We need a flat joint motor for the hips and knees of a legged inspection robot. It should be close enough to direct drive that a landing leg can push it back. The buyer runs its robots round its own plants and repairs them in its own workshop. Its technicians want to change the electronics with hand tools, without opening the drive. We expect 1,500 a year. The maker is a turning and milling shop. Its biggest press is 45 t, and assembly is by hand.

Each joint has to hold 10 kg on a 250 mm link, so 25 N m continuous at 100 rpm, from 317 W at 48 V. It also needs 120 N m for up to a second when the leg lands or catches a slip, including at standstill, and 180 rpm unloaded. The output sees 1,500 N sideways and 300 N along the axis. Keep backlash under 10 arc minutes. The joint must know its output angle within the turn as soon as power returns. It takes CAN or RS485 commands directly, with no separate driver box. Power comes on XT30 connectors, and two joints share one feed, chained. The plants are dry, so IP20 will do.

The frame's faces are 120 mm across, and nothing may stand out more than 1 mm past them. Total length is 65 mm at most and mass 1.6 kg at most. The frame is aluminium and can take heat away. It bolts to either end of the joint with ten M4 screws on a 106 mm circle, round a 96 mm opening. The leg link has nine M5 screws on a 36 mm circle, in three groups of three at 30 degree steps. In the gaps between the groups are three 5 mm holes, 5 mm deep and 19.5 mm from the centre, which take the drive.

---

Positions z run along the axis from the output face toward the back. Sizes are in mm.

**1. What a landing leg asks of the motor**

- Continuous work is 25 N m × 10.5 rad/s = 262 W, so 317 - 262 = 55 W may turn into heat.
- The hard case is 120 N m for a second.
- A motor inside 120 mm has its air gap at a radius of about 50. A 14 long stack there gives 12 N m at 12 / (0.0505 × 0.00444 m²) = 53 kPa of shear, which I accept for a second.
- True direct drive at that shear needs ten times the stack, 140 long, in a 65 long joint. So there has to be a gear.

**2. One 10:1 stage, inside the stator**

- At 6:1 the peak current would rise by 10/6 and the copper heat 2.8 times. A second stage would add length and friction. One planetary stage with 15 and 135 teeth gives 1 + 135/15 = 10, and a leg can still drive it backwards.
- Gears behind the motor would add their 12.7 to the length of 56.2 and pass 65. So the magnets run outside, and the gears sit in the stator's bore.
- 42 poles on 36 slots allow a back iron of 2.2 and a steel yoke of 2 behind the magnets. That leaves an 80 bore for the gears.

**3. The link's drive holes fix the planets**

- The nine M5 threads leave free angles only where the drive pins stand. Planet shafts placed between would run into threads.
- So each pin is the end of a planet shaft, and the planets sit at radius 19.5. Profile shifts of 0.55, 1.8 and 2.89 modules bring 15, 59 and 135 teeth of module 0.5 to that distance.
- At peak, with the load shared evenly, each shaft carries 120 / (3 × 0.0195) = 2,050 N. It is held at both ends, in the flange and in the carrier plate.
- Sun and planets are case-hardened 16MnCr5. I estimate 570 MPa at the sun's roots and 1,480 MPa on its flanks at peak. That suits short peaks, not an endless cycle, so the teeth's life must be worked out before release, for the number of landings the buyer expects.
- Backlash: each mesh has 0.024 and the needles at most 0.015, so (0.024 + 0.015) / 19.5 = 0.002 rad, or 6.9 arc minutes.

**4. Bearings**

- One crossed roller bearing, 50 × 66 × 8, takes side load, pull and tilt. At the output face, 6.2 ahead of the rollers' middle, 1,500 N and the 300 N pull count as 1,500 + 2 × 1,500 × 6.2 / 58 + 0.44 × 300 = 1,950 N, against a static rating of 9.8 kN.
- Picked shims let the cover and the carrier plate nip its rings by 0.02.
- The rotor runs in a 6802 at the back and a 695 inside the output flange, 22.9 apart. The magnets' middle lies between them, so their side pull doesn't overhang. A wave washer preloads both with about 30 N.

**5. Getting 120 N m back to the frame**

- The ring gear takes 108 N m and the stator 12. Both sit on one aluminium seat, screwed to the front cover.
- An M2.5 at 0.7 N m pulls about 0.7 / (0.2 × 0.0025) = 1,400 N, and grips 210 N at a friction of 0.15.
- Ten seat screws at radius 37.5 hold 79 N m, so two 4 mm dowels back them up. With no friction at all each dowel sees 120 / 0.0713 = 1,680 N, or 134 MPa of shear.
- When the joint hangs by its rear face, the rim screws at radius 57.5 carry 120 / 0.0575 = 2,090 N at peak. With 1,500 N sideways the worst-placed ones feel 2,090 + 1,500 = 3,590 N. Twelve screws would grip only 2,520 N, so there are 22, which grip 4,620 N. They stand at 15 degree steps, leaving out the rim dowel's place and the side strip's.

**6. An output angle that survives a power cut**

- A magnet on the rotor alone repeats ten times per output turn. A 28-tooth pinion drives a 40-tooth wheel with a second magnet, and the pair of readings repeats only after ten rotor turns, which is one output turn.
- The gears are nylon and carry no load.

**7. Electronics that lift out from the back**

- One board holds the bridge, processor, angle sensors and both buses. It stands on four spacers under the rear cover.
- Each of the bridge's six switches is two transistors in parallel. One alone would bear the 80 A crest of a standing peak for an estimated 0.5 s. In a pair each takes 40 A and at most half the heat, so they should last 0.5 × 2 = 1 s or more.
- The motor leads leave ahead of the rotor, run under a removable side strip and re-enter behind it. They end in plugs, with slack to lift the board.
- Each side has an XT30 and a bus socket, wired in parallel. Two chained joints draw 2 × 6.6 = 13.2 A through a plug that bears 15 A.

**8. Where the heat goes**

- At 25 N m the motor takes 10 A. A phase is two branches of six 0.0205 ohm coils, or 0.062 ohm, so the copper loses 3 × 10² × 0.062 = 19 W cold, and about 25 W at 100 °C.
- A soft pad carries the transistors' heat to the grooved rear cover.
- The free surface is about 0.034 m². In still air, at 10 W/m²K, 55 W would need 160 K. So most of the heat has to leave through the mounting face into the frame.

**How it is made at 1,500 a year**

- Case, seat, flange, carrier and rotor disc: turned or milled from 6061 or 7075. Every one has fits that a casting would need cut anyway.
- Laminations: 60,000 a year justify a die. About 1,450 mm of cut × 0.35 × 550 MPa is 28 t, within the 45 t press.
- Ring gear: broached from pre-hardened 42CrMo4, so no quench distorts the thin ring.
- Sun and planets: hobbed and hardened, with flanks left unground.
- Planet shafts: 100Cr6, hardened and ground.
- Encoder gears: moulded in PA6.
- Sent out, as the maker turns and mills: broaching, hobbing, hardening, grinding, moulding, anodising, blackening and the circuit boards.
- Bought: bearings, needle cages, magnets, wire, connectors, screws, dowels and keys.

**Order of assembly**

1. Press the ring gear with its keys into the warmed seat, then the dowels. Bond on the wound stator and solder the link board.
2. Build up the flange with tip bearing, planet shafts and output bearing. Push it in from the front, then fit the shim and front cover.
3. From the back, add planets, grease, carrier plate and gear cover.
4. Lower the rotor on a guide screwed into its three M3 threads, against the magnets' pull.
5. Fit the wave washer and housing. Tighten the rim screws while turning the output, so the sun finds its centre.
6. Lay the leads and close the strip. Fit encoder gears, board, pad and rear cover.

**Service**

- Four cover screws, four board screws and two plugs free the electronics. The gears stay shut.
- Gear work is a bench job. The lead contacts must come out of their plugs and the rotor needs its guide. The stator is bonded and is changed with its seat.

**Check against the brief**

- Within 1 mm of 120 across: met by the joint itself; the corners of the strip's screw heads stand 0.1 outside the barrel. Power cables have only about 16 beyond the port to turn in, so their plugs and bends must still be laid out.
- Length 65: met, 56.2 over the drive pins.
- Mass 1.6 kg: met, about 1.4 kg.
- 25 N m at 100 rpm from 317 W: to be tested. Copper, iron (about 4 W) and gears (5 %, 13 W) leave 13 to 19 W for the driver, and the frame must take the heat. When the joint holds still, one phase may carry the 14 A crest and twice its share of the copper heat; that is to be tested too.
- 120 N m for a second: expected while turning, at about 57 A rms, to be tested. Missed at standstill: one phase may carry the 80 A crest, more than the 60 A peak of the motor plug. The plug must be replaced by one that bears 80 A for the full second, which may cost room on the board and wider tunnels in the housing, since the leads pass through with their contacts on. The paired transistors should last the second; that is to be tested too.
- Feed at peak: one XT30 bears 30 A, or 1,440 W. Hot copper takes about 800 W of it, so it drives 120 N m only up to (1,440 - 800) / 120 = 5.3 rad/s, about 50 rpm. A joint that is to draw 35 A needs both plugs and passes nothing on.
- 180 rpm unloaded: to be tested. At 1,800 rotor rpm the phase voltage is 0.25/3 × 188 × 1.41 = 22 V crest, under half the 48 V supply.
- 1,500 N sideways: met by the bearing and by the seat screws' 2,100 N of grip. At peak torque these may slip, and one dowel then takes at most 1,680 + 1,500 = 3,180 N, or 253 MPa. Unless a fatigue sum clears the unhardened ISO 2338 pins, hardened ones must replace them. Together with peak torque the worst-placed rim screws feel 3,590 N, against 4,620 N of grip.
- 300 N along the axis: met; an outward pull puts 100 N on each of three M4 carrier screws.
- Backlash under 10 arc minutes: 6.9 from the sizes, as long as the press fit and its retaining compound hold the ring gear still. Its keys have 0.04 of play in the seat, which would add 3.3 and miss the target. A seat 60 K warmer outgrows the 0.05 press, and the compound alone then bears about 1 MPa; should it slip, the keyways must be cut closer. To be tested warm, with the tooth scatter.
- Angle at power-up: met; the ten rotor turns read 36 degrees apart on the wheel, and the gears' play shifts that by about 1.
- Pushed back by the leg: nothing in the gear locks; friction to be tested.
- Frame and link patterns: met; the rear cover, 94 across, passes the 96 opening, and the 3.5 long pins suit the 5 deep holes. Pins and holes are both 5 across, so the buyer must give the holes' tolerance, and also the frame's thickness: at the rear, a frame more than 8 thick would cover the power ports.
- CAN, RS485 and two joints on a feed: met at continuous load. Missed when two peaks at once share 30 A: hot copper alone would take 2 × 800 = 1,600 W, and the plug gives 1,440 W. A second cable from the same feed must supply the free plug at the chain's far end; how evenly the two ends share is to be tested.
- IP20: met; the largest opening is 14 × 5.9, too low for the 12 mm test finger.
- Electronics changed without opening the drive: met; a new board needs its angle calibrated.

The model that follows doesn't yet have the new motor plug, and this holds up its release, as do the open sums for the teeth's life and the seat dowels. The second supply cable isn't in it either; it belongs to your robot's wiring and must be there before the first landing.

design.py (build123d, millimetres) builds the pieces and their assembly, and ends with product, the parts list, where each made piece names the folder of its shop programs. Its other words: bodies: what moves as one, the first standing still; joins: how the copies of a body hold; joints: a tree, each at 0 in the pose drawn; flexible: thin and springy; couples: gears, screws, belts and cables; cables: drawn only; order: each copy with the way it comes from, and how far; show: about six seconds of the product at work; stands: false if it is held, hung or bolted down; mounted: what a wall, door or bench holds; planet: wheels on a carrier; part_of: the larger machine; in_place: wound, tied or threaded where it sits; carries: the load of its use; yearly: how many are made in a year; spec: the ratings, loads, sizes and flows of such a product; drives: what moves each axis; tools: tool points with their payload. Part 1 of 2:

FILE: design.py
"""Flat 120 mm joint actuator: 36-slot 42-pole outer-rotor motor, 10:1 planetary stage, two encoders and driver.

The large pieces are built about the actuator's axis z, which runs from the output face (z = 0) to the finned cover."""
from math import acos, atan2, cos, degrees, hypot, pi, radians, sin, sqrt, tan

from build123d import *


# Case
BODY_D, BODY_L = 120, 37.7
STEP_D, STEP_L, STEP_FLATS = 94, 15, 88
Z_FRONT, Z_SEAM, Z_TOP = 0.7, 3.7, BODY_L + STEP_L
ROLL = 22
BREAK, EDGE, LEAD_IN = 0.2, 0.3, 0.5
SLIP, PRESS, BOND, SPIGOT_PLAY = 0.04, 0.04, 0.06, 0.1  # on diameter
MOUNT_PCD, MOUNT_COUNT, MOUNT_THREAD, MOUNT_DEPTH = 106, 10, 4, 6  # ten M4 in each face
RIM_PCD, RIM_STEPS = 115, 24  # a screw at every step but two, which the rim dowel and the side strip take
INNER_PCD, INNER_COUNT, INNER_START = 75, 10, 18
CASE_THREAD, CASE_SCREW_L, CASE_THREAD_DEPTH = 2.5, 6, 5.4
HEAD_BORE_D, HEAD_BORE_DEPTH, RIM_NICK_W = 5, 1.6, 2.5
PITCH = {2: 0.4, 2.5: 0.45, 3: 0.5, 4: 0.7, 5: 0.8}  # ISO metric coarse
CLEARANCE_HOLE = {2: 2.2, 2.5: 2.7, 4: 4.3}
SINK_D = {2: 4.5, 4: 9}  # ISO 10642 heads
REAM_STOCK, REAM_SHORT = 0.2, 0.5  # a dowel's hole is drilled so much narrower, and so much deeper

# Housing
CASE_BORE_D, Z_WALL_RIM, WALL_STEP_D, Z_WALL = 111, 30, 99, 30.6  # rotor room and rear wall
Z_COLLAR, COLLAR_ID = 39, 91.5  # the rear cover stands on this collar
Z_DECK = 36.5  # floor inside the collar
WELL_D, Z_WELL, WELL_FILLET, WELL_HUB_D = 90, 32.4, 3.2, 29  # electronics bay
SCREW_LOBE_W, POST_LOBE_W, WALL_HOLE_D = 5, 6.4, 21.5
RIM_DOWEL_D, RIM_DOWEL_L, RIM_DOWEL_PROUD, RIM_DOWEL_PLAY = 2, 6, 1.8, 0.1  # the spigot centres, and one loose dowel clocks

# Side strip and the cable way under it
STRIP_ANGLE, STRIP_W, STRIP_SEAT, STRIP_PLAY = 195, 21, 56.5, 0.1
STRIP_THREAD, STRIP_SCREW_L, STRIP_SCREW_V, STRIP_SCREW_INSET = 2, 6, 8, 2.4
STRIP_HEAD_D, STRIP_HEAD_SEAT = 4, 57.3
CHANNEL_W, CHANNEL_TOP, CHANNEL_INSET, CHANNEL_FILLET, CORNER_R = 10.6, 58.5, 1.2, 2.1, 1.6
Z_LEAD_WINDOW, LEAD_EDGE = 9, 0.4  # a taut lead bears on this chamfered edge, ahead of the rotor's rim
ENTRY_W, ENTRY_FLOOR, Z_ENTRY, Z_ENTRY_END = 12.6, 50, 30.6, 36.1
TUNNEL_V, TUNNEL_W, TUNNEL_H, TUNNEL_END, Z_TUNNEL = -3.7, 5, 3.4, 41.5, 34.2  # oval, for two phases with their crimped contacts
ROUND_TUNNEL_V, ROUND_TUNNEL_END = 4.5, 39.5  # for the third phase and the thermistor

# Front cover
COVER_BORE_D = 59
SPIGOT_ID, Z_SPIGOT, RIM_PLAY = 100, 8.4, 0.06  # ring that takes the mounting threads and centres the housing, both turned to IT8
POCKET_R0, POCKET_R1, POCKET_DEPTH, POCKET_FILLET, POCKET_BOSS_D, SPOKE_W = 38.3, 50.7, 0.5, 1.8, 7.8, 8.6
BOSS_D, Z_BOSS, LEAD_GAP_W = 82, 4.5, 11.6  # the stator seat stands on this boss
SEAT_DOWEL_D, SEAT_DOWEL_L, SEAT_DOWEL_PROUD, SEAT_DOWEL_ANGLES = 4, 8, 2.6, (0, 144)  # they place the seat, and take what the screws' friction leaves of the peak torque
DOWEL_SLOT_L = 4.6  # the second stands in a slot that points at the first, so both go in however their distance scatters

# Rear cover
LID_WALL, Z_CEILING, LID_FILLET, LID_LOBE_W = 1.2, 49.7, 3.2, 6.6
LID_SCREW_R, LID_SCREW_ANGLE, LID_SCREW_L = 43.5, 16, 18
LID_FOOT_D = COLLAR_ID - 2 * LID_SCREW_R - 2 * SPIGOT_PLAY  # four feet pilot in the collar
LUG_W, Z_LUG = 6, 33.5  # turned end for end, the cover stands on the deck with this lug, clear of the board
GROOVE_COUNT, GROOVE_PITCH, GROOVE_W, GROOVE_DEPTH = 22, 3.5, 2, 2
GROOVE_END_R, GROOVE_SHORT, GROOVE_SHOULDER = 44.2, 25.3, 36.3
LIGHT_AT, LIGHT_D, LIGHT_HEAD_D, LIGHT_HEAD_H, LIGHT_L, LIGHT_LAND = (7, 13), 3, 3.5, 0.6, 5, 4
SWITCH_AT, WINDOW_SIZE, WINDOW_LAND, WINDOW_FILLET = (28, 0), (7.2, 6), 4.8, 0.8
BAY_W, BAY_Y, BAY_FILLET, Z_BAY = 34.8, 27.2, 2.1, 51.8  # room for the sockets
POWER_X, SIGNAL_X, PORT_FILLET = -11, 8.5, 1.1
POWER_PORT, SIGNAL_PORT, SERVICE_PORT = (11, 45.7, 51.7), (14, 45.8, 51.7), (8, 39.9, 44.8)  # width, from z, to z

# Bearings: bore, outside, width; all but the needles are sealed
OUTPUT_BEARING, ROTOR_BEARING, TIP_BEARING, WHEEL_BEARING = (50, 66, 8), (15, 24, 5), (5, 13, 4), (3, 6, 2.5)
NEEDLE_CAGE, CAGE_SPACER, WASHER = (8, 11, 10), (8, 10, 1), (8, 14, 0.3)
NEEDLE_PLAY = 0.01  # the needles are picked by grade for 0.015 at most
SEAT_GRIP, JOURNAL_GRIP, SLIDE = 0.01, 0.005, 0.01  # light, so that the thin rings keep their play
Z_BEARING = 2.2
Z_BEARING_END = Z_BEARING + OUTPUT_BEARING[2]
COVER_SHIM, CARRIER_SHIM, NIP = (61, 65, 0.2), (50.2, 56, 0.2), 0.02  # picked from 0.1 to 0.3, so that the screws nip each ring of the output bearing
Z_LIP, Z_LEG = Z_BEARING - COVER_SHIM[2] + NIP, Z_BEARING_END + CARRIER_SHIM[2] - NIP
SEAT_LIP_D, SEAT_LIP_T, LIP_FILLET = 62, 1.6, 0.4
WAVE_WASHER, WAVES, WAVE_ROOM, WAVE_BITE = (19.5, 23.5, 0.3), 3, 0.6, 0.2  # 1.5 high when free; it preloads both rotor bearings with 30 N

# Planetary stage, 1 + 135 / 15 = 10:1. Roots and flanks see 120 and 680 MPa rated, 570 and 1480 MPa in the second of peak torque
MODULE, PRESSURE_ANGLE = 0.5, 20
SUN_TEETH, PLANET_TEETH, RING_TEETH, PLANET_COUNT = 15, 59, 135, 3  # one tooth short, a planet hunts, and its roots, which are bent both ways, are thicker
PLANET_R = 19.5  # the planet shafts stand out as the drive pins
SUN_SHIFT, PLANET_SHIFT, RING_SHIFT, TIP_CUT = 0.55, 1.8, 2.89, 0.25  # in modules: they set both meshes to that radius
THINNING = 0.012  # of every tooth: with the needles' play, 6 to 7 minutes of backlash at the output
CASE_DEPTH = round(0.2 * MODULE, 2)  # of sun and planets: the teeth keep a tough core, and the needles' highest shear lies 0.025 deep
RATIO = 1 + RING_TEETH / SUN_TEETH
PLANET_W, PLANET_FLOAT = 12, 0.1
PLANET_HOLE_D, PLANET_HOLE_R, PLANET_HOLE_COUNT = 5, 10, 8
RING_D, RING_GRIP, Z_RING = 76, 0.05, Z_BEARING_END + SEAT_LIP_T
Z_PLANET = Z_RING + WASHER[2] + PLANET_FLOAT / 2
Z_PLATE = Z_RING + PLANET_W + PLANET_FLOAT + 2 * WASHER[2]
KEY_W, KEY_L, KEY_DEPTH, KEYWAY_DEPTH, KEY_ANGLES, Z_KEY = 2, 10, 1.2, 1, (90, 270), 18.5  # DIN 6885 A
RUN_OUT_D, Z_RUN_OUT = 2.5, 13.2  # where the seat's open keyways end
SPLINE_D, SPLINE_L, SUN_NOSE_D, SUN_COLLAR_D, HUB_BORE_D = 8.2, 8, 3, 6.5, 6.9
GEAR_COVER_T, GEAR_COLLAR_T, GEAR_COLLAR_L, GREASE_GAP = 1.2, 1, 2.6, 0.2  # two narrow gaps keep the grease in the gears' room

# Output flange and carrier
OUTPUT_ANGLE = 64
FLANGE_D, RECESS_D, RECESS_DEPTH, RECESS_FILLET = 58, 28, 6, 0.8
OUTPUT_PCD, OUTPUT_THREAD, OUTPUT_DEPTH, OUTPUT_STEP = 36, 5, 7.5, 30  # nine M5
PIN_D, PIN_L, SHAFT_SEAT_D = 5, 3.5, 7.5
SHAFT_TAIL_D, SHAFT_TAIL_L, TAIL_PLAY = 6, 2.9, 0.015  # the three tails alone place the carrier plate
DISC_D, Z_DISC = 15, 5
DISC_SEAT_D, DISC_SEAT_L, DISC_HOLE_D = 11, 1.5, 3.3
POST_ID, POST_OD, PLANET_ROOM_D = 30, 49.8, 33.2  # the posts reach the plate's flat face, and their height sets the planets' float
POST_SCREW_R, POST_THREAD, POST_SCREW_L, POST_THREAD_DEPTH = 21.2, 4, 10, 8.2
PLATE_D, PLATE_T, LEG_ID, HUB_D = 57, 3, 50.3, 15
Z_PLATE_BACK, Z_HUB = Z_PLATE + PLATE_T, Z_PLATE + PLANET_FLOAT

# Stator
SLOTS, STATOR_ID, STATOR_OD, SHEET_T, SHEETS = 36, 80, 101, 0.35, 40
BACK_IRON, TOOTH_W, TOOTH_TIP, SLOT_MOUTH, SLOT_FILLET = 2.2, 3.6, 1, 2, 0.3
STACK_L, Z_STATOR = SHEETS * SHEET_T, 10.7
SEAT_SHOULDER_D, Z_SEAT_END, STATOR_BOND = 83.4, 26.2, 0.1
TAB_ANGLE, TAB_GROOVE_D, TAB_GROOVE_DEPTH, TAB_PLAY = 180, 4, 0.7, 0.2  # a round tab in the bore clocks the sheets
COAT_T, COAT_END_T, COAT_ID, COAT_OD = 0.2, 0.25, 83.6, 100.4  # epoxy in the slots and on the teeth's ends; bore and rim stay bare
WIRE_D, WIRE_PITCH, COIL_LAYERS, LAYER_TURNS, COIL_R = 0.8, 0.85, 2, 7, STATOR_ID / 2 + BACK_IRON + COAT_T
COIL_WINDOW, COIL_CORNER, COIL_TAIL = (TOOTH_W + 2 * COAT_T, STACK_L + 1.2), 0.4, 3.4
Z_COIL = Z_STATOR + STACK_L / 2
Z_COIL_FRONT = Z_COIL - COIL_WINDOW[1] / 2 - COIL_LAYERS * WIRE_D

# Link board, which joins the coils' ends and carries the thermistor; its tongue shields the leads from the rotor
BOARD_T, LINK_ID, LINK_OD, LINK_FILLET, TONGUE_W, TONGUE_END = 1.6, BOSS_D + 0.2, 99.2, 0.6, 11.2, 52.1
THERMISTOR, THERMISTOR_R, THERMISTOR_ANGLE = (1.4, 2, 1.2), 48.2, 200
Z_LINK_BACK = Z_COIL_FRONT - THERMISTOR[2]
Z_LINK = Z_LINK_BACK - BOARD_T
LEAD_D, SENSOR_WIRE_D, LEAD_HOLE_R, PHASE_LANES, SENSOR_LANES = 1.8, 0.6, 50.3, (-3.8, -1.5, 0.8), (3, 4.3)
COIL_HOLE_D, LEAD_HOLE_D, SENSOR_HOLE_D = 1, 1.5, 0.5

# Rotor
POLES, AIR_GAP, MAGNET_T, MAGNET_L, MAGNET_ARC = 42, 0.5, 2, 15, 7.2
YOKE_ID, YOKE_OD, YOKE_FLANGE_ID = STATOR_OD + 2 * (AIR_GAP + MAGNET_T), 110, 99.6
MAGNET_LEDGE, MAGNET_RELIEF = 0.4, 0.7  # the magnets stop on a ledge, clear of the steel flange
Z_MAGNET = Z_COIL - MAGNET_L / 2
Z_YOKE_FLANGE = Z_MAGNET + MAGNET_L + MAGNET_RELIEF
ROTOR_D, ROTOR_RIM_T, ROTOR_WEB_T, ROTOR_WEB_D, HUB_STEP, HUB_COLLAR_D = 108.4, 1.5, 2, 96, 0.2, 17.4
Z_ROTOR = Z_PLATE_BACK + 0.5
Z_ROTOR_BEARING = Z_ROTOR + ROTOR_WEB_T + HUB_STEP
Z_WAVE = Z_ROTOR_BEARING + ROTOR_BEARING[2]
ROTOR_SCREW_R, ROTOR_THREAD, ROTOR_SCREW_L, ROTOR_SPOKES = 51.5, 2, 4, 6
ROTOR_SPOKE_W, ROTOR_WINDOW_R0, ROTOR_WINDOW_R1, ROTOR_WINDOW_FILLET = 10, 19, 45.5, 4.2
JIG_THREAD, JIG_R, JIG_COUNT = 3, 40, 3  # for the guide that lowers and lifts the rotor against its magnets' pull

# Encoder gears: the wheel makes seven turns to the rotor's ten, so the output angle is absolute
ENCODER_MODULE, PINION_TEETH, WHEEL_TEETH, ENCODER_THINNING = 0.7, 28, 40, 0.05
ENCODER_PLAY = 0.2  # on the centres, for the nylon to swell
WHEEL_X = ENCODER_MODULE * (PINION_TEETH + WHEEL_TEETH) / 2 + ENCODER_PLAY
Z_ENCODER, ENCODER_W, ENCODER_BOSS_D, PINION_H, WHEEL_H = 37, 2.5, 9, 4, 4.7
ENCODER_MAGNET, WHEEL_MAGNET = (6, 2), (4, 1)  # the wheel's is small and far off: it bends the rotor's reading by under 0.2 degrees
ENCODER_CORE_D, WHEEL_RELIEF, PLUG_L, MOULD_BOND, BOSS_FILLET = 4.6, 0.4, 4.2, 0.12, 0.6
AXLE_COLLAR_D, AXLE_SEAT_D, AXLE_SEAT_L, AXLE_LOBE_W = 3.8, 3, 5, 7

# Driver board
BOARD_D, BOARD_FLATS, BOARD_NOTCH_W, BOARD_FILLET = 89.6, 85, 8, 3
SPACER_R, SPACER_ANGLE, SPACER_L, SPACER_AF, SPACER_STUD = 40, 52, 8, 4, 5
Z_BOARD = Z_DECK + SPACER_L
Z_PARTS = Z_BOARD + BOARD_T
XT30, XT30_PITCH, XT30_LEG_Y, XT30_LEG_D, XT30_HOLE_D = (10.2, 9.1, 5.2), 5, 13.1, 1.7, 1.9  # Amass XT30PW-M
SIGNAL_SOCKET, SERVICE_SOCKET, SWITCH, MOSFET = (9, 6, 3.7), (7, 4.1, 4.25), (6.4, 5.4, 2.2), (6, 5.15, 1)
PHASE_ROWS, MOSFET_COLUMNS, MOSFET_Y, SERVICE_SETBACK = (13.5, 0, -13.5), (-26.5, -19.5), 3.2, 0.8  # the two in a line share one switch's current
MOSFET_X = sum(MOSFET_COLUMNS) / 2
MOTOR_AT, MOTOR_HEADING, MOTOR_PITCH, MOTOR_PIN_D = (-36.5, 0), 55, 5, 2  # the middle leg of the motor's socket, which hangs under the board
MOTOR_SOCKET, MOTOR_MOUTH, MOTOR_WALL, MOTOR_NOSE_L, MOTOR_GRIP_L, LATCH = (15, 13, 7), 11, 0.7, 8, 10, (4, 1.5, 0.4)
SENSOR_SOCKET, SENSOR_MOUTH, SENSOR_PITCH, SENSOR_GRIP_L = (4, 4.25, 2.9), (-31.1, -24.5), 1, 2  # JST SH, on top, facing -x
SENSOR_NOTCH, SENSOR_NOTCH_W = (-35.5, SENSOR_MOUTH[1]), 4
PAD_SIZE, PAD_T, PAD_SQUEEZE, PAD_RIM_W, PAD_RIM_H, PAD_PLAY = (14, 39), 1.5, 0.4, 1.2, 0.5, 0.2
Z_HEAT_LAND = Z_PARTS + MOSFET[2] + PAD_T - PAD_SQUEEZE


def polar(r, angle):
    return r * cos(radians(angle)), r * sin(radians(angle))


def beside(angle, along, across, start=(0, 0)):
    """The point so far along a heading, and so far to its left."""
    return tuple(sum(parts) for parts in zip(start, polar(along, angle), polar(across, angle + 90)))


def around(count, start=0):
    return [start + 360 * k / count for k in range(count)]


def seat_r(bearing):
    return (bearing[1] - SEAT_GRIP) / 2


def journal_r(bearing):
    return (bearing[0] + JOURNAL_GRIP) / 2


def four_ways(angle):
    return [angle, 180 - angle, 180 + angle, -angle]


MOUNT_HOLES = [polar(MOUNT_PCD / 2, a) for a in around(MOUNT_COUNT)]
RIM_ANGLES = [a for a in around(RIM_STEPS) if (a - STRIP_ANGLE) % 180]
RIM_SCREWS = [polar(RIM_PCD / 2, a) for a in RIM_ANGLES]
INNER_SCREWS = [polar(INNER_PCD / 2, a) for a in around(INNER_COUNT, INNER_START)]
SEAT_DOWELS = [polar(INNER_PCD / 2, a) for a in SEAT_DOWEL_ANGLES]
RIM_DOWEL = polar(RIM_PCD / 2, STRIP_ANGLE + 180)
LID_SCREWS = [polar(LID_SCREW_R, a) for a in four_ways(LID_SCREW_ANGLE)]
SPACERS = [polar(SPACER_R, a) for a in four_ways(SPACER_ANGLE)]
PLANET_AXES = [polar(PLANET_R, a) for a in around(PLANET_COUNT)]
POST_SCREWS = [polar(POST_SCREW_R, a) for a in around(PLANET_COUNT, 180 / PLANET_COUNT)]
OUTPUT_HOLES = [polar(OUTPUT_PCD / 2, a + k * OUTPUT_STEP) for a in around(PLANET_COUNT) for k in (1, 2, 3)]
ROTOR_SCREWS = [polar(ROTOR_SCREW_R, a) for a in around(ROTOR_SPOKES)]
JIG_HOLES = [polar(JIG_R, a) for a in around(JIG_COUNT)]
TAB = polar((STATOR_ID - STATOR_BOND + TAB_GROOVE_D) / 2 - TAB_GROOVE_DEPTH, TAB_ANGLE)
COIL_STARTS = [beside(a, COIL_R + WIRE_D / 2, (COIL_WINDOW[0] + WIRE_D) / 2) for a in around(SLOTS)]
COIL_FINISHES = [beside(a, COIL_R + (WIRE_D + WIRE_PITCH) / 2, -(COIL_WINDOW[0] + 3 * WIRE_D) / 2) for a in around(SLOTS)]
LEAD_HOLES, SENSOR_HOLES = ([beside(STRIP_ANGLE, LEAD_HOLE_R, lane) for lane in lanes] for lanes in (PHASE_LANES, SENSOR_LANES))
MOTOR_LEGS = [beside(MOTOR_HEADING, 0, side * MOTOR_PITCH, MOTOR_AT) for side in (1, 0, -1)]
PLANET_HOLES = [polar(PLANET_HOLE_R, a) for a in around(PLANET_HOLE_COUNT)]
STRIP_SCREWS = [(side * STRIP_SCREW_V, z) for z in (Z_SEAM + STRIP_SCREW_INSET, BODY_L - STRIP_SCREW_INSET) for side in (-1, 1)]
MOSFETS = [(x, row + side * MOSFET_Y) for x in MOSFET_COLUMNS for row in PHASE_ROWS for side in (1, -1)]
PORTS = {1: [(POWER_X, *POWER_PORT), (SIGNAL_X, *SIGNAL_PORT), (SIGNAL_X, *SERVICE_PORT)], -1: [(POWER_X, *POWER_PORT), (SIGNAL_X, *SIGNAL_PORT)]}
DOWN = (Align.CENTER, Align.CENTER, Align.MAX)
UP = (Align.CENTER, Align.CENTER, Align.MIN)


# Shared features

def level(z):
    return Plane.XY.offset(z)


def facing_front(z):
    return Plane((0, 0, z), x_dir=(1, 0, 0), z_dir=(0, 0, -1))


def radial(angle, distance):
    """The plane that faces outward at this angle: its x runs round the case, its y along the axis."""
    return Plane((*polar(distance, angle), 0), x_dir=(*polar(1, angle + 90), 0), z_dir=(*polar(1, angle), 0))


def broken(profile):
    """The corners (r, z) of a turned profile; a third number chamfers that corner."""
    points = []
    for before, (r, z, *size), after in zip(profile[-1:] + profile, profile, profile[1:] + profile[:1]):
        if not size:
            points.append((r, z))
            continue
        for other in (before, after):
            share = size[0] / hypot(other[0] - r, other[1] - z)
            points.append((r + (other[0] - r) * share, z + (other[1] - z) * share))
    return points


def half_section(profile):
    with BuildSketch(Plane.XZ) as section:
        Polygon(*broken(profile), align=None)
    return section.sketch


def drilled_depth(size, depth):
    """A blind thread is drilled a good one and a half pitches deeper."""
    return round(depth + 1.5 * PITCH[size] + 0.05, 1)


def blind_thread(size, depth, mouth=0.2):
    """The room of a countersunk, tapped hole with a flat floor, running down from the origin."""
    core, floor = (size - PITCH[size]) / 2, drilled_depth(size, depth)
    with BuildPart() as room:
        revolve(half_section([(0, 0), (size / 2 + mouth, 0), (size / 2, -mouth), (size / 2, -depth), (core, -depth), (core, -floor), (0, -floor)]))
    return room.part


def dowel_hole(d, depth):
    """The room of a reamed hole with a lead-in and a flat floor, running down from the origin."""
    pilot, floor = (d - REAM_STOCK) / 2, depth + REAM_SHORT
    with BuildPart() as room:
        revolve(half_section([(0, 0), (d / 2 + BREAK, 0), (d / 2, -BREAK), (d / 2, -depth), (pilot, -depth), (pilot, -floor), (0, -floor)]))
    return room.part


def broken_rim(plane, opening, size=BREAK):
    """The room of the chamfer round an opening that goes down from this plane."""
    with BuildPart() as room:
        with BuildSketch(plane.offset(-size)):
            add(opening)
        extrude(amount=size, taper=-45)
    return room.part


def turned_corner(part, r, z):
    """The edge of a turned piece at this corner of its profile."""
    return [edge for edge in part.edges().filter_by(GeomType.CIRCLE) if hypot(edge.radius - r, edge.arc_center.Z - z) < 1e-4]


def gear_outline(module, teeth, shift=0.0, thinning=THINNING, tip=None, root=None):
    """Involute spur teeth with rounded roots, the first one on +x."""
    pitch, alpha = module * teeth / 2, radians(PRESSURE_ANGLE)
    base, tip, root = pitch * cos(alpha), tip or pitch + module * (1 + shift), root or pitch - module * (1.25 - shift)
    foot = root + 0.2 * module

    def half_angle(r):
        roll = acos(min(base / r, 1))
        return degrees((module * (pi / 2 + 2 * shift * tan(alpha)) - thinning) / (2 * pitch) + tan(alpha) - alpha - tan(roll) + roll)

    radii = [foot + (tip - foot) * k / 6 for k in range(7)]
    rising, falling = [polar(r, -half_angle(r)) for r in radii], [polar(r, half_angle(r)) for r in radii[::-1]]
    with BuildLine() as tooth:
        Spline(*rising)
        ThreePointArc(rising[-1], (tip, 0), falling[0])
        Spline(*falling)
        ThreePointArc(falling[-1], polar(root, 180 / teeth), polar(foot, 360 / teeth - half_angle(foot)))
    with BuildSketch() as outline:
        make_face([edge.rotate(Axis.Z, a) for a in around(teeth) for edge in tooth.edges()])
    return outline.sketch


def tip_radius(teeth, shift):
    return MODULE * (teeth / 2 + 1 + shift - TIP_CUT)


def sharp_corners(sketch):
    """The corners of an outline at which two edges meet at an angle."""
    ends = [(edge @ t, edge % t) for edge in sketch.edges() for t in (0, 1)]
    headings = lambda corner: [heading for end, heading in ends if (end - Vector(corner)).length < 1e-4]
    return [corner for corner in sketch.vertices() if Vector.cross(*headings(corner)).length > 0.02]


def rolled(sketch, radius):
    """As much of an outline as a cutter of this radius reaches from within."""
    with BuildSketch() as reached:
        make_face(sketch.wire().offset_2d(-radius).offset_2d(radius))
    return reached.sketch


def lobes(places, width):
    """Round-nosed pads that run from these points out into a wall."""
    with BuildSketch() as pads:
        for x, y in places:
            with Locations(Pos(x, y) * Rot(0, 0, degrees(atan2(y, x))) * Pos(width, 0)):
                SlotCenterToCenter(2 * width, width)
    return pads.sketch


# Housing

HOUSING_PROFILE = [
    (CASE_BORE_D / 2, Z_SEAM, EDGE), (BODY_D / 2, Z_SEAM, EDGE), (BODY_D / 2, BODY_L, EDGE), (STEP_D / 2, BODY_L), (STEP_D / 2, Z_COLLAR, EDGE),
    (COLLAR_ID / 2, Z_COLLAR, EDGE), (COLLAR_ID / 2, Z_DECK), (WALL_HOLE_D / 2, Z_DECK),
    (WALL_HOLE_D / 2, Z_WAVE + WAVE_ROOM), ((ROTOR_BEARING[1] + SLIDE) / 2, Z_WAVE + WAVE_ROOM),
    ((ROTOR_BEARING[1] + SLIDE) / 2, Z_WALL, LEAD_IN), (WALL_STEP_D / 2, Z_WALL), (WALL_STEP_D / 2, Z_WALL_RIM), (CASE_BORE_D / 2, Z_WALL_RIM)]
RIM_DOWEL_DEPTH = RIM_DOWEL_L - RIM_DOWEL_PROUD + BREAK


def well_island():
    with BuildSketch() as island:
        Circle(WELL_HUB_D / 2)
        with Locations((WHEEL_X / 2, 0)):
            SlotCenterToCenter(WHEEL_X, AXLE_LOBE_W)
        fillet(sharp_corners(island), WELL_FILLET)
    return island.sketch


def well_outline():
    with BuildSketch() as well:
        Circle(WELL_D / 2)
        add(lobes(LID_SCREWS, SCREW_LOBE_W), mode=Mode.SUBTRACT)
        add(lobes(SPACERS, POST_LOBE_W), mode=Mode.SUBTRACT)
        add(lobes([(0, STEP_FLATS / 2)], LUG_W), mode=Mode.SUBTRACT)
        add(rolled(well.sketch, WELL_FILLET), mode=Mode.REPLACE)
        add(well_island(), mode=Mode.SUBTRACT)
    return well.sketch


def rounded_window(width, z0, z1, corner, middle=0):
    with BuildSketch() as window:
        with Locations((middle, (z0 + z1) / 2)):
            RectangleRounded(width, z1 - z0, corner)
    return window.sketch


def lead_window():
    return rounded_window(CHANNEL_W, Z_SEAM - 2 * CORNER_R, Z_LEAD_WINDOW, CORNER_R)


def lead_entry():
    return rounded_window(ENTRY_W, Z_ENTRY, Z_ENTRY_END, CORNER_R)


def oval_tunnel():
    with BuildSketch() as tunnel:
        with Locations((TUNNEL_V, Z_TUNNEL)):
            SlotOverall(TUNNEL_W, TUNNEL_H)
    return tunnel.sketch


def make_housing():
    with BuildPart() as housing:
        revolve(half_section(HOUSING_PROFILE))
        extrude(level(Z_DECK) * well_outline(), amount=Z_WELL - Z_DECK, dir=(0, 0, 1), mode=Mode.SUBTRACT)
        with Locations(*[(*p, BODY_L) for p in MOUNT_HOLES]):
            add(blind_thread(MOUNT_THREAD, MOUNT_DEPTH, 0.35), mode=Mode.SUBTRACT)
        with Locations(*LID_SCREWS, *SPACERS):
            Cylinder(CASE_THREAD / 2, Z_DECK, align=UP, mode=Mode.SUBTRACT)
        with Locations((WHEEL_X, 0)):
            Cylinder(AXLE_SEAT_D / 2, Z_DECK, align=UP, mode=Mode.SUBTRACT)
        with Locations(*[Pos(*p) * facing_front(Z_SEAM).location for p in RIM_SCREWS]):
            add(blind_thread(CASE_THREAD, CASE_THREAD_DEPTH, 0.1), mode=Mode.SUBTRACT)
        with Locations(Pos(*RIM_DOWEL) * facing_front(Z_SEAM).location):
            add(dowel_hole(RIM_DOWEL_D, RIM_DOWEL_DEPTH), mode=Mode.SUBTRACT)
        # Seat of the side strip
        with BuildSketch(radial(STRIP_ANGLE, STRIP_SEAT)):
            Rectangle(STRIP_W, 2 * BODY_L + 2)
        extrude(amount=BODY_D / 2 - STRIP_SEAT, mode=Mode.SUBTRACT)
        # Way of the motor leads: out through the wall, in again behind the rotor, and past a cover screw
        seat = radial(STRIP_ANGLE, STRIP_SEAT)
        for opening in (lead_window(), lead_entry()):
            extrude(seat * opening, amount=ENTRY_FLOOR - STRIP_SEAT, dir=seat.z_dir, mode=Mode.SUBTRACT)
            add(broken_rim(seat, opening, LEAD_EDGE), mode=Mode.SUBTRACT)
        extrude(seat * oval_tunnel(), amount=TUNNEL_END - STRIP_SEAT, dir=seat.z_dir, mode=Mode.SUBTRACT)
        with Locations(seat.location * Pos(ROUND_TUNNEL_V, Z_TUNNEL)):
            Cylinder(TUNNEL_H / 2, STRIP_SEAT - ROUND_TUNNEL_END, align=DOWN, mode=Mode.SUBTRACT)
        with Locations(*[seat.location * Pos(*p) for p in STRIP_SCREWS[:2]]):
            Cylinder(CLEARANCE_HOLE[STRIP_THREAD] / 2, STRIP_SCREW_L, align=DOWN, mode=Mode.SUBTRACT)
        with Locations(*[seat.location * Pos(*p) for p in STRIP_SCREWS[2:]]):
            add(blind_thread(STRIP_THREAD, STRIP_SCREW_L, 0.1), mode=Mode.SUBTRACT)
    return housing.part


def strip_channel():
    return rounded_window(CHANNEL_W, Z_SEAM + CHANNEL_INSET, BODY_L - 2 * CHANNEL_INSET, CHANNEL_FILLET)


def make_side_strip():
    """Built on +x, flush with the barrel."""
    with BuildPart() as strip:
        with BuildSketch(level(Z_SEAM + STRIP_PLAY)):
            Circle(BODY_D / 2)
            with Locations((STRIP_SEAT, 0)):
                Rectangle(BODY_D, STRIP_W - STRIP_PLAY, align=(Align.MIN, Align.CENTER), mode=Mode.INTERSECT)
        extrude(amount=BODY_L - Z_SEAM - STRIP_PLAY)
        chamfer(turned_corner(strip, BODY_D / 2, BODY_L), EDGE)
        extrude(radial(0, STRIP_SEAT) * strip_channel(), amount=CHANNEL_TOP - STRIP_SEAT, dir=(1, 0, 0), mode=Mode.SUBTRACT)
        with Locations(*[radial(0, STRIP_HEAD_SEAT).location * Pos(*p) for p in STRIP_SCREWS]):
            Cylinder(STRIP_HEAD_D / 2, STRIP_SCREW_L, align=UP, mode=Mode.SUBTRACT)
            Cylinder(CLEARANCE_HOLE[STRIP_THREAD] / 2, STRIP_SCREW_L, align=DOWN, mode=Mode.SUBTRACT)
    return strip.part


# Front cover

BEARING_ROOM_R = (OUTPUT_BEARING[1] + SPIGOT_PLAY) / 2  # clear of the bearing: the dowels place the seat
FRONT_COVER_PROFILE = [
    (COVER_BORE_D / 2, Z_FRONT, EDGE), (BODY_D / 2, Z_FRONT, EDGE), (BODY_D / 2, Z_SEAM, EDGE), ((CASE_BORE_D - RIM_PLAY) / 2, Z_SEAM),
    ((CASE_BORE_D - RIM_PLAY) / 2, Z_SPIGOT, LEAD_IN), (SPIGOT_ID / 2, Z_SPIGOT, EDGE), (SPIGOT_ID / 2, Z_BOSS), (BEARING_ROOM_R, Z_BOSS, EDGE),
    (BEARING_ROOM_R, Z_LIP), (COVER_BORE_D / 2, Z_LIP)]
COVER_DOWEL_DEPTH, SEAT_DOWEL_DEPTH = SEAT_DOWEL_PROUD + 0.1, SEAT_DOWEL_L - SEAT_DOWEL_PROUD + BREAK


def cover_trough():
    """Room for the soldered joints on the link board"""
    with BuildSketch() as trough:
        Circle(SPIGOT_ID / 2)
        Circle(BOSS_D / 2, mode=Mode.SUBTRACT)
    return trough.sketch


def sector(r0, r1, count, spoke_w):
    """The field between two of so many parallel-sided spokes, the first of which lies on +x."""
    with BuildSketch() as field:
        Polygon((0, 0), polar(2 * r1, 0), polar(2 * r1, 360 / count), align=None)
        Circle(r1, mode=Mode.INTERSECT)
        Circle(r0, mode=Mode.SUBTRACT)
        for a in (0, 360 / count):
            Rectangle(4 * r1, spoke_w, rotation=a, mode=Mode.SUBTRACT)
    return field.sketch


def pocket_outline():
    with BuildSketch() as pocket:
        add(sector(POCKET_R0, POCKET_R1, INNER_COUNT, SPOKE_W))
        with Locations(INNER_SCREWS[0]):
            Circle(POCKET_BOSS_D / 2, mode=Mode.SUBTRACT)
        fillet(sharp_corners(pocket), POCKET_FILLET)
    return pocket.sketch


def dowel_slot():
    """Its flanks fit the second seat dowel, and run toward the first"""
    with BuildSketch() as slot:
        with Locations(SEAT_DOWELS[1]):
            SlotOverall(DOWEL_SLOT_L, SEAT_DOWEL_D + SLIDE, rotation=sum(SEAT_DOWEL_ANGLES) / 2 + 90)
    return slot.sketch


def make_front_cover():
    with BuildPart() as cover:
        revolve(half_section(FRONT_COVER_PROFILE))
        fillet(turned_corner(cover, BEARING_ROOM_R, Z_LIP), LIP_FILLET)
        extrude(level(Z_SEAM) * cover_trough(), amount=Z_BOSS - Z_SEAM, dir=(0, 0, 1), mode=Mode.SUBTRACT)
        with BuildSketch(level(Z_FRONT)):
            with PolarLocations(0, INNER_COUNT):
                add(pocket_outline())
        extrude(amount=POCKET_DEPTH, mode=Mode.SUBTRACT)
        with Locations(*[Pos(*p) * facing_front(Z_FRONT).location for p in MOUNT_HOLES]):
            add(blind_thread(MOUNT_THREAD, MOUNT_DEPTH, 0.1), mode=Mode.SUBTRACT)
        with Locations(*[(*p, Z_FRONT) for p in RIM_SCREWS + INNER_SCREWS]):
            Cylinder(HEAD_BORE_D / 2, HEAD_BORE_DEPTH, align=UP, mode=Mode.SUBTRACT)
            Cone(HEAD_BORE_D / 2 + BREAK, HEAD_BORE_D / 2, BREAK, align=UP, mode=Mode.SUBTRACT)
            Cylinder(CLEARANCE_HOLE[CASE_THREAD] / 2, Z_SPIGOT, align=UP, mode=Mode.SUBTRACT)
        # The rim's counterbores open through the edge
        with BuildSketch(level(Z_FRONT)):
            with Locations(*[Rot(0, 0, a) * Pos(BODY_D / 2, 0) for a in RIM_ANGLES]):
                Rectangle(HEAD_BORE_D, RIM_NICK_W)
        extrude(amount=HEAD_BORE_DEPTH, mode=Mode.SUBTRACT)
        # Dowel sockets, the gap for the motor leads and the threads of the strip's front screws
        with Locations((*SEAT_DOWELS[0], Z_BOSS)):
            add(dowel_hole(SEAT_DOWEL_D, COVER_DOWEL_DEPTH), mode=Mode.SUBTRACT)
        extrude(level(Z_BOSS) * dowel_slot(), amount=COVER_DOWEL_DEPTH, dir=(0, 0, -1), mode=Mode.SUBTRACT)
        add(broken_rim(level(Z_BOSS), dowel_slot()), mode=Mode.SUBTRACT)
        with Locations((*RIM_DOWEL, Z_SEAM)):
            Cylinder((RIM_DOWEL_D + RIM_DOWEL_PLAY) / 2, RIM_DOWEL_PROUD + REAM_SHORT, align=DOWN, mode=Mode.SUBTRACT)
        with BuildSketch(level(Z_SEAM)):
            with PolarLocations(MOUNT_PCD / 2, 1, STRIP_ANGLE):
                Rectangle(LEAD_GAP_W, LEAD_GAP_W)
        extrude(amount=Z_SPIGOT, mode=Mode.SUBTRACT)
        with Locations(*[radial(STRIP_ANGLE, STRIP_SEAT).location * Pos(*p) for p in STRIP_SCREWS[:2]]):
            Cylinder(STRIP_THREAD / 2, 2 * STRIP_SCREW_L, align=DOWN, mode=Mode.SUBTRACT)
    return cover.part


# Rear cover

def flatted(diameter, flats):
    with BuildSketch() as outline:
        Circle(diameter / 2)
        Rectangle(2 * diameter, flats, mode=Mode.INTERSECT)
    return outline.sketch


def lid_outline():
    return flatted(STEP_D, STEP_FLATS)


def lid_room():
    with BuildSketch() as room:
        add(flatted(STEP_D - 2 * LID_WALL, STEP_FLATS - 2 * LID_WALL))
        add(lobes(LID_SCREWS, LID_LOBE_W), mode=Mode.SUBTRACT)
    return rolled(room.sketch, LID_FILLET)


def heat_land(margin=PAD_RIM_W):
    """Stands over the transistors, and keeps the thermal pad in its rim"""
    with BuildSketch() as land:
        with Locations((MOSFET_X, 0)):
            RectangleRounded(PAD_SIZE[0] + 2 * margin, PAD_SIZE[1] + 2 * margin, CORNER_R + margin)
    return land.sketch


def socket_bay(side):
    with BuildSketch() as bay:
        add(lid_room())
        with Locations((0, side * (BAY_Y + BAY_W / 2))):
            Rectangle(BAY_W, BAY_W, mode=Mode.INTERSECT)
    return rolled(bay.sketch, BAY_FILLET)


def lid_lug():
    with BuildSketch() as lug:
        with Locations((0, (LID_WALL - STEP_FLATS) / 2)):
            Rectangle(LUG_W, LID_WALL)
    return lug.sketch


def grooves():
    """The centre lines (x, from y, to y) of the cooling grooves, which stop short of sockets, light and window."""
    lines = []
    for k in range(GROOVE_COUNT):
        x = (k - (GROOVE_COUNT - 1) / 2) * GROOVE_PITCH
        end = GROOVE_SHORT if abs(x) < BAY_W / 2 else GROOVE_SHOULDER if abs(x) < BAY_W / 2 + GROOVE_PITCH else round(sqrt(GROOVE_END_R**2 - x**2), 1)
        stops = [-end, end]
        for (at_x, at_y), land in ((LIGHT_AT, LIGHT_LAND), (SWITCH_AT, WINDOW_LAND)):
            if abs(x - at_x) < GROOVE_PITCH:
                stops[1:1] = [at_y - land, at_y + land]
        lines += [(x, y0, y1) for y0, y1 in zip(stops[::2], stops[1::2])]
    return lines


def switch_window():
    with BuildSketch() as window:
        with Locations(SWITCH_AT):
            RectangleRounded(*WINDOW_SIZE, WINDOW_FILLET)
    return window.sketch


def port_flat(side):
    return radial(90 * side, STEP_FLATS / 2)


def port_outlines(side):
    return [rounded_window(width, z0, z1, PORT_FILLET, -side * x) for x, width, z0, z1 in PORTS[side]]


def make_rear_cover():
    with BuildPart() as lid:
        extrude(level(Z_COLLAR) * lid_outline(), amount=Z_TOP - Z_COLLAR, dir=(0, 0, 1))
        chamfer(lid.edges().group_by(Axis.Z)[-1], EDGE)
        extrude(level(Z_COLLAR) * lid_room(), amount=Z_CEILING - Z_COLLAR, dir=(0, 0, 1), mode=Mode.SUBTRACT)
        with Locations(*[(*p, Z_DECK) for p in LID_SCREWS]):
            Cylinder(LID_FOOT_D / 2, Z_COLLAR - Z_DECK, align=UP)
        chamfer(lid.edges().group_by(Axis.Z)[0], EDGE)
        extrude(level(Z_LUG) * lid_lug(), amount=Z_COLLAR - Z_LUG, dir=(0, 0, 1))
        extrude(level(Z_CEILING) * heat_land(), amount=Z_CEILING - Z_HEAT_LAND + PAD_RIM_H, dir=(0, 0, -1))
        extrude(level(Z_HEAT_LAND) * heat_land(PAD_PLAY), amount=PAD_RIM_H, dir=(0, 0, -1), mode=Mode.SUBTRACT)
        for side in (1, -1):
            extrude(level(Z_CEILING) * socket_bay(side), amount=Z_BAY - Z_CEILING, dir=(0, 0, 1), mode=Mode.SUBTRACT)
            for port in port_outlines(side):
                extrude(port_flat(side) * port, amount=2 * LID_WALL, dir=(0, -side, 0), mode=Mode.SUBTRACT)
                add(broken_rim(port_flat(side), port), mode=Mode.SUBTRACT)
        with BuildSketch(level(Z_TOP)):
            for x, y0, y1 in grooves():
                with Locations((x, (y0 + y1) / 2)):
                    SlotCenterToCenter(y1 - y0, GROOVE_W, rotation=90)
        extrude(amount=-GROOVE_DEPTH, mode=Mode.SUBTRACT)
        extrude(level(Z_CEILING) * switch_window(), amount=Z_TOP - Z_CEILING, dir=(0, 0, 1), mode=Mode.SUBTRACT)
        with Locations(*[(*p, Z_TOP) for p in LID_SCREWS]):
            CounterBoreHole(CLEARANCE_HOLE[CASE_THREAD] / 2, HEAD_BORE_D / 2, HEAD_BORE_DEPTH)
        chamfer(lid.faces().sort_by(Axis.Z)[-1].inner_wires().edges(), BREAK)
        with Locations((*LIGHT_AT, Z_TOP)):
            CounterBoreHole(LIGHT_D / 2, LIGHT_HEAD_D / 2 + 0.05, LIGHT_HEAD_H)
    return lid.part


# Stator seat, ring gear and stator

BEARING_SEAT_R, STATOR_SEAT_R = (OUTPUT_BEARING[1] - PRESS) / 2, (STATOR_ID - STATOR_BOND) / 2  # the bearing's seat still grips 50 K warmer
SEAT_PROFILE = [
    (BEARING_SEAT_R, Z_BOSS, EDGE), (BOSS_D / 2, Z_BOSS, EDGE), (BOSS_D / 2, Z_LINK_BACK), (SEAT_SHOULDER_D / 2, Z_LINK_BACK), (SEAT_SHOULDER_D / 2, Z_STATOR),
    (STATOR_SEAT_R, Z_STATOR), (STATOR_SEAT_R, Z_SEAT_END, LEAD_IN), (RING_D / 2, Z_SEAT_END, LEAD_IN), (RING_D / 2, Z_RING), (SEAT_LIP_D / 2, Z_RING),
    (SEAT_LIP_D / 2, Z_BEARING_END), (BEARING_SEAT_R, Z_BEARING_END)]
KEY_FLOOR = RING_D / 2 - KEY_DEPTH


def key_slot(angle):
    with BuildSketch(radial(angle, KEY_FLOOR)) as slot:
        with Locations((0, Z_KEY)):
            SlotOverall(KEY_L, KEY_W, rotation=90)
    return slot.sketch


def seat_keyways():
    """Both keyways, open to the rear, so that the keys clock the ring as it goes in."""
    with BuildSketch() as keyways:
        Rectangle(RING_D + 2 * KEYWAY_DEPTH, KEY_W + SLIP, rotation=KEY_ANGLES[0])
    return keyways.sketch


def make_stator_seat():
    with BuildPart() as seat:
        revolve(half_section(SEAT_PROFILE))
        fillet(turned_corner(seat, BEARING_SEAT_R, Z_BEARING_END), LIP_FILLET)
        with Locations(*[Pos(*p) * facing_front(Z_BOSS).location for p in INNER_SCREWS]):
            add(blind_thread(CASE_THREAD, CASE_THREAD_DEPTH, 0.1), mode=Mode.SUBTRACT)
        with Locations(*[Pos(*p) * facing_front(Z_BOSS).location for p in SEAT_DOWELS]):
            add(dowel_hole(SEAT_DOWEL_D, SEAT_DOWEL_DEPTH), mode=Mode.SUBTRACT)
        extrude(level(Z_RUN_OUT) * seat_keyways(), amount=Z_SEAT_END - Z_RUN_OUT, dir=(0, 0, 1), mode=Mode.SUBTRACT)
        with Locations(*[radial(a, STATOR_ID / 2).location * Pos(0, Z_RUN_OUT) for a in KEY_ANGLES]):
            Cylinder(RUN_OUT_D / 2, STATOR_ID - RING_D, align=DOWN, mode=Mode.SUBTRACT)
        with Locations((*TAB, Z_STATOR)):
            Cylinder(TAB_GROOVE_D / 2, Z_SEAT_END - Z_STATOR, align=UP, mode=Mode.SUBTRACT)
    return seat.part


RING_TIP_R, RING_ROOT_R = MODULE * (RING_TEETH / 2 - 1 + RING_SHIFT), PLANET_R + tip_radius(PLANET_TEETH, PLANET_SHIFT) + 0.25 * MODULE
RING_PROFILE = [(RING_TIP_R, Z_RING), ((RING_D + RING_GRIP) / 2, Z_RING, LEAD_IN), ((RING_D + RING_GRIP) / 2, Z_PLATE, EDGE), (RING_TIP_R, Z_PLATE)]


def ring_teeth():
    """The opening of the ring gear, with a tooth space on +x."""
    return gear_outline(MODULE, RING_TEETH, RING_SHIFT, -THINNING, tip=RING_ROOT_R, root=RING_TIP_R - 0.2 * MODULE)


def make_ring_gear():
    with BuildPart() as ring:
        revolve(half_section(RING_PROFILE))
        extrude(ring_teeth(), amount=Z_PLATE, dir=(0, 0, 1), mode=Mode.SUBTRACT)
        for a in KEY_ANGLES:
            extrude(key_slot(a), amount=KEY_W, mode=Mode.SUBTRACT)
    return ring.part


GEAR_COLLAR_R = PLATE_D / 2 + GREASE_GAP
GEAR_COVER_PROFILE = [
    (GEAR_COLLAR_R, Z_PLATE, EDGE), ((RING_D - BOND) / 2, Z_PLATE, EDGE), ((RING_D - BOND) / 2, Z_PLATE + GEAR_COVER_T), (GEAR_COLLAR_R + GEAR_COLLAR_T, Z_PLATE + GEAR_COVER_T),
    (GEAR_COLLAR_R + GEAR_COLLAR_T, Z_PLATE + GEAR_COLLAR_L), (GEAR_COLLAR_R, Z_PLATE + GEAR_COLLAR_L)]

def make_gear_cover():
    """Shuts the gears' room between the seat and the carrier plate's rim"""
    with BuildPart() as cover:
        revolve(half_section(GEAR_COVER_PROFILE))
    return cover.part


def stator_slot(coat=0.0):
    """The slot that follows the tooth on +x, with its mouth running out past the rim."""
    with BuildSketch() as slot:
        add(sector(STATOR_ID / 2 + BACK_IRON + coat, STATOR_OD / 2 - TOOTH_TIP - coat, SLOTS, TOOTH_W + 2 * coat))
        fillet(sharp_corners(slot), SLOT_FILLET - coat)
        with PolarLocations(STATOR_OD / 2 - TOOTH_TIP / 2, 1, 180 / SLOTS):
            Rectangle(2 * TOOTH_TIP, SLOT_MOUTH - 2 * coat)
    return slot.sketch


def stator_bore():
    with BuildSketch() as bore:
        Circle(STATOR_ID / 2)
        with Locations(TAB):
            Circle((TAB_GROOVE_D - TAB_PLAY) / 2, mode=Mode.SUBTRACT)
    return bore.sketch


def stator_outline():
    with BuildSketch() as outline:
        Circle(STATOR_OD / 2)
        add(stator_bore(), mode=Mode.SUBTRACT)
        with PolarLocations(0, SLOTS):
            add(stator_slot(), mode=Mode.SUBTRACT)
    return outline.sketch


def make_lamination():
    with BuildPart() as sheet:
        extrude(stator_outline(), amount=SHEET_T, dir=(0, 0, 1))
    return sheet.part


def make_stator_insulation():
    """The epoxy skin that is fused on to the finished stack, between iron and wire"""
    with BuildPart() as skin:
        with BuildSketch(level(-COAT_END_T)):
            Circle(COAT_OD / 2)
            Circle(COAT_ID / 2, mode=Mode.SUBTRACT)
            with PolarLocations(0, SLOTS):
                add(stator_slot(COAT_T), mode=Mode.SUBTRACT)
        extrude(amount=STACK_L + 2 * COAT_END_T)
        extrude(stator_outline(), amount=STACK_L, dir=(0, 0, 1), mode=Mode.SUBTRACT)
    return skin.part


def make_coil():
    """Seven turns outward along a tooth (z), and seven back on top of them; both ends run on to the front, through the link board"""
    last, bends = 4 * LAYER_TURNS, []
    for k in range(COIL_LAYERS * last):
        layer = k > last
        stand_off, (x, y) = WIRE_D * (layer + 0.5), ((1, -1), (1, 1), (-1, 1), (-1, -1))[k % 4]
        z = WIRE_D / 2 + WIRE_PITCH / 4 * min(k, 2 * last + 1 - k)
        bends.append((Vector(x * (COIL_WINDOW[0] / 2 + stand_off), y * (COIL_WINDOW[1] / 2 + stand_off), z), COIL_CORNER + stand_off))
    start_tip, finish_tip = (a + (a - b) * ((Z_COIL - Z_COIL_FRONT + COIL_TAIL + a.Y) / (b - a).Y) for (a, _), (b, _) in (bends[:2], bends[:-3:-1]))
    with BuildPart() as coil:
        with BuildLine() as wire:
            end = start_tip
            for (before, _), (corner, radius), (after, _) in zip(bends, bends[1:], bends[2:]):
                start = corner + (before - corner).normalized() * radius
                Line(end, start)
                end = corner + (after - corner).normalized() * radius
                TangentArc(start, end, tangent=corner - before)
            Line(end, finish_tip)
        with BuildSketch(Plane(start_tip, z_dir=bends[1][0] - start_tip)):
            Circle(WIRE_D / 2)
        sweep(path=wire.wire())
    return coil.part


def link_outline():
    with BuildSketch() as outline:
        Circle(LINK_OD / 2)
        with PolarLocations(TONGUE_END / 2, 1, STRIP_ANGLE):
            Rectangle(TONGUE_END, TONGUE_W)
        fillet(sharp_corners(outline), LINK_FILLET)
        Circle(LINK_ID / 2, mode=Mode.SUBTRACT)
    return outline.sketch


def make_link_board():
    with BuildPart() as board:
        with BuildSketch():
            add(link_outline())
            for places, d in ((COIL_STARTS + COIL_FINISHES, COIL_HOLE_D), (LEAD_HOLES, LEAD_HOLE_D), (SENSOR_HOLES, SENSOR_HOLE_D)):
                with Locations(*places):
                    Circle(d / 2, mode=Mode.SUBTRACT)
        extrude(amount=BOARD_T)
    return board.part


# Output flange, carrier and gears

Z_TIP_BEARING = Z_RING - TIP_BEARING[2]
FLANGE_PROFILE = [
    (RECESS_D / 2, 0, EDGE), (FLANGE_D / 2, 0, EDGE), (FLANGE_D / 2, Z_BEARING), (journal_r(OUTPUT_BEARING), Z_BEARING), (journal_r(OUTPUT_BEARING), Z_RING - LEAD_IN),
    (POST_OD / 2, Z_RING), (POST_OD / 2, Z_PLATE, LEAD_IN), (POST_ID / 2, Z_PLATE, EDGE), (POST_ID / 2, Z_RING), (seat_r(TIP_BEARING), Z_RING, EDGE),
    (seat_r(TIP_BEARING), Z_TIP_BEARING), (DISC_SEAT_D / 2, Z_TIP_BEARING), (DISC_SEAT_D / 2, RECESS_DEPTH, EDGE), (RECESS_D / 2, RECESS_DEPTH)]


def make_output_flange():
    with BuildPart() as flange:
        revolve(half_section(FLANGE_PROFILE))
        fillet(turned_corner(flange, RECESS_D / 2, RECESS_DEPTH), RECESS_FILLET)
        # Three posts are left standing between the planets
        with Locations(*[(*p, Z_RING) for p in PLANET_AXES]):
            Cylinder(PLANET_ROOM_D / 2, Z_PLATE, align=UP, mode=Mode.SUBTRACT)
            Hole(SHAFT_SEAT_D / 2)
        with Locations(*[(*p, Z_PLATE) for p in POST_SCREWS]):
            add(blind_thread(POST_THREAD, POST_THREAD_DEPTH), mode=Mode.SUBTRACT)
        with Locations(*[Pos(*p) * facing_front(0).location for p in OUTPUT_HOLES]):
            add(blind_thread(OUTPUT_THREAD, OUTPUT_DEPTH, 0.1), mode=Mode.SUBTRACT)
    return flange.part


CENTRE_DISC_PROFILE = [
    (DISC_HOLE_D / 2, Z_DISC), (DISC_D / 2, Z_DISC, EDGE), (DISC_D / 2, RECESS_DEPTH), ((DISC_SEAT_D - SLIP) / 2, RECESS_DEPTH),
    ((DISC_SEAT_D - SLIP) / 2, RECESS_DEPTH + DISC_SEAT_L, EDGE), (DISC_HOLE_D / 2, RECESS_DEPTH + DISC_SEAT_L)]


def make_centre_disc():
    """Caps the bearing of the sun's tip, in the floor of the flange's recess."""
    with BuildPart() as disc:
        revolve(half_section(CENTRE_DISC_PROFILE))
    return disc.part


SHAFT_PROFILE = [
    (0, -PIN_L), (PIN_D / 2, -PIN_L, EDGE), (PIN_D / 2, 0), ((SHAFT_SEAT_D + PRESS / 2) / 2, 0, EDGE), ((SHAFT_SEAT_D + PRESS / 2) / 2, Z_RING),
    (NEEDLE_CAGE[0] / 2, Z_RING), (NEEDLE_CAGE[0] / 2, Z_PLATE, EDGE), ((SHAFT_TAIL_D - TAIL_PLAY) / 2, Z_PLATE),
    ((SHAFT_TAIL_D - TAIL_PLAY) / 2, Z_PLATE + SHAFT_TAIL_L, LEAD_IN), (0, Z_PLATE + SHAFT_TAIL_L)]


def make_planet_shaft():
    """Drive pin, press seat, needle raceway and the tail that stands in the carrier plate."""
    with BuildPart() as shaft:
        revolve(half_section(SHAFT_PROFILE))
    return shaft.part


PLANET_TIP_R = tip_radius(PLANET_TEETH, PLANET_SHIFT)
PLANET_PROFILE = [(NEEDLE_CAGE[1] / 2, 0, EDGE), (PLANET_TIP_R, 0, EDGE), (PLANET_TIP_R, PLANET_W, EDGE), (NEEDLE_CAGE[1] / 2, PLANET_W, EDGE)]


def make_planet():
    with BuildPart() as planet:
        revolve(half_section(PLANET_PROFILE))
        extrude(gear_outline(MODULE, PLANET_TEETH, PLANET_SHIFT, tip=PLANET_TIP_R + 0.05), amount=PLANET_W, dir=(0, 0, 1), mode=Mode.INTERSECT)
        with Locations(*PLANET_HOLES):
            Cylinder(PLANET_HOLE_D / 2, PLANET_W, align=UP, mode=Mode.SUBTRACT)
    return planet.part


PLATE_PROFILE = [
    (LEG_ID / 2, Z_LEG, EDGE), (PLATE_D / 2, Z_LEG, EDGE), (PLATE_D / 2, Z_PLATE_BACK, EDGE), (HUB_D / 2 + GREASE_GAP, Z_PLATE_BACK, EDGE),
    (HUB_D / 2 + GREASE_GAP, Z_PLATE), (LEG_ID / 2, Z_PLATE)]


def make_carrier_plate():
    """The plate lies flat on the flange's posts; three legs pass outside them and clamp the output bearing's inner ring"""
    with BuildPart() as plate:
        revolve(half_section(PLATE_PROFILE))
        with Locations(*[(*p, Z_PLATE) for p in PLANET_AXES]):
            Cylinder(PLANET_ROOM_D / 2, Z_PLATE, align=DOWN, mode=Mode.SUBTRACT)
            Cylinder(SHAFT_TAIL_D / 2, PLATE_T, align=UP, mode=Mode.SUBTRACT)
        with Locations(*[(*p, Z_PLATE_BACK) for p in POST_SCREWS]):
            CounterSinkHole(CLEARANCE_HOLE[POST_THREAD] / 2, SINK_D[POST_THREAD] / 2, PLATE_T, 90)
    return plate.part


SUN_TIP_R, Z_SUN, Z_SUN_END = tip_radius(SUN_TEETH, SUN_SHIFT), Z_RING + WASHER[2], Z_HUB + SPLINE_L
SUN_JOURNAL_D, SUN_SPLINE_D = TIP_BEARING[0] - SLIDE, SPLINE_D + PRESS / 2
SUN_PROFILE = [
    (0, Z_DISC), (SUN_NOSE_D / 2, Z_DISC, BREAK), (SUN_NOSE_D / 2, Z_TIP_BEARING), (SUN_JOURNAL_D / 2, Z_TIP_BEARING, LEAD_IN), (SUN_JOURNAL_D / 2, Z_RING),
    (SUN_COLLAR_D / 2, Z_RING), (SUN_COLLAR_D / 2, Z_SUN), (SUN_TIP_R, Z_SUN, LEAD_IN), (SUN_TIP_R, Z_HUB), (SUN_SPLINE_D / 2, Z_HUB),
    (SUN_SPLINE_D / 2, Z_SUN_END, LEAD_IN), (0, Z_SUN_END)]


def make_sun():
    """The teeth run on, shortened, as the spline that is pressed into the rotor's hub and centres on its tips"""
    with BuildPart() as sun:
        revolve(half_section(SUN_PROFILE))
        extrude(gear_outline(MODULE, SUN_TEETH, SUN_SHIFT, tip=SUN_TIP_R + 0.05), amount=Z_SUN_END, dir=(0, 0, 1), mode=Mode.INTERSECT)
    return sun.part


# Rotor

ROTOR_DISC_PROFILE = [
    (HUB_BORE_D / 2, Z_HUB), (HUB_D / 2, Z_HUB, LEAD_IN), (HUB_D / 2, Z_ROTOR), ((ROTOR_D - SPIGOT_PLAY) / 2, Z_ROTOR, EDGE), ((ROTOR_D - SPIGOT_PLAY) / 2, Z_ROTOR + ROTOR_RIM_T),
    (ROTOR_WEB_D / 2 + ROTOR_WEB_T - ROTOR_RIM_T, Z_ROTOR + ROTOR_RIM_T), (ROTOR_WEB_D / 2, Z_ROTOR + ROTOR_WEB_T), (HUB_COLLAR_D / 2, Z_ROTOR + ROTOR_WEB_T),
    (HUB_COLLAR_D / 2, Z_ROTOR_BEARING), (journal_r(ROTOR_BEARING), Z_ROTOR_BEARING), (journal_r(ROTOR_BEARING), Z_ENCODER, LEAD_IN), (HUB_BORE_D / 2, Z_ENCODER)]


def hub_spline():
    return gear_outline(MODULE, SUN_TEETH, SUN_SHIFT, tip=SPLINE_D / 2, root=HUB_BORE_D / 2 + 0.02)
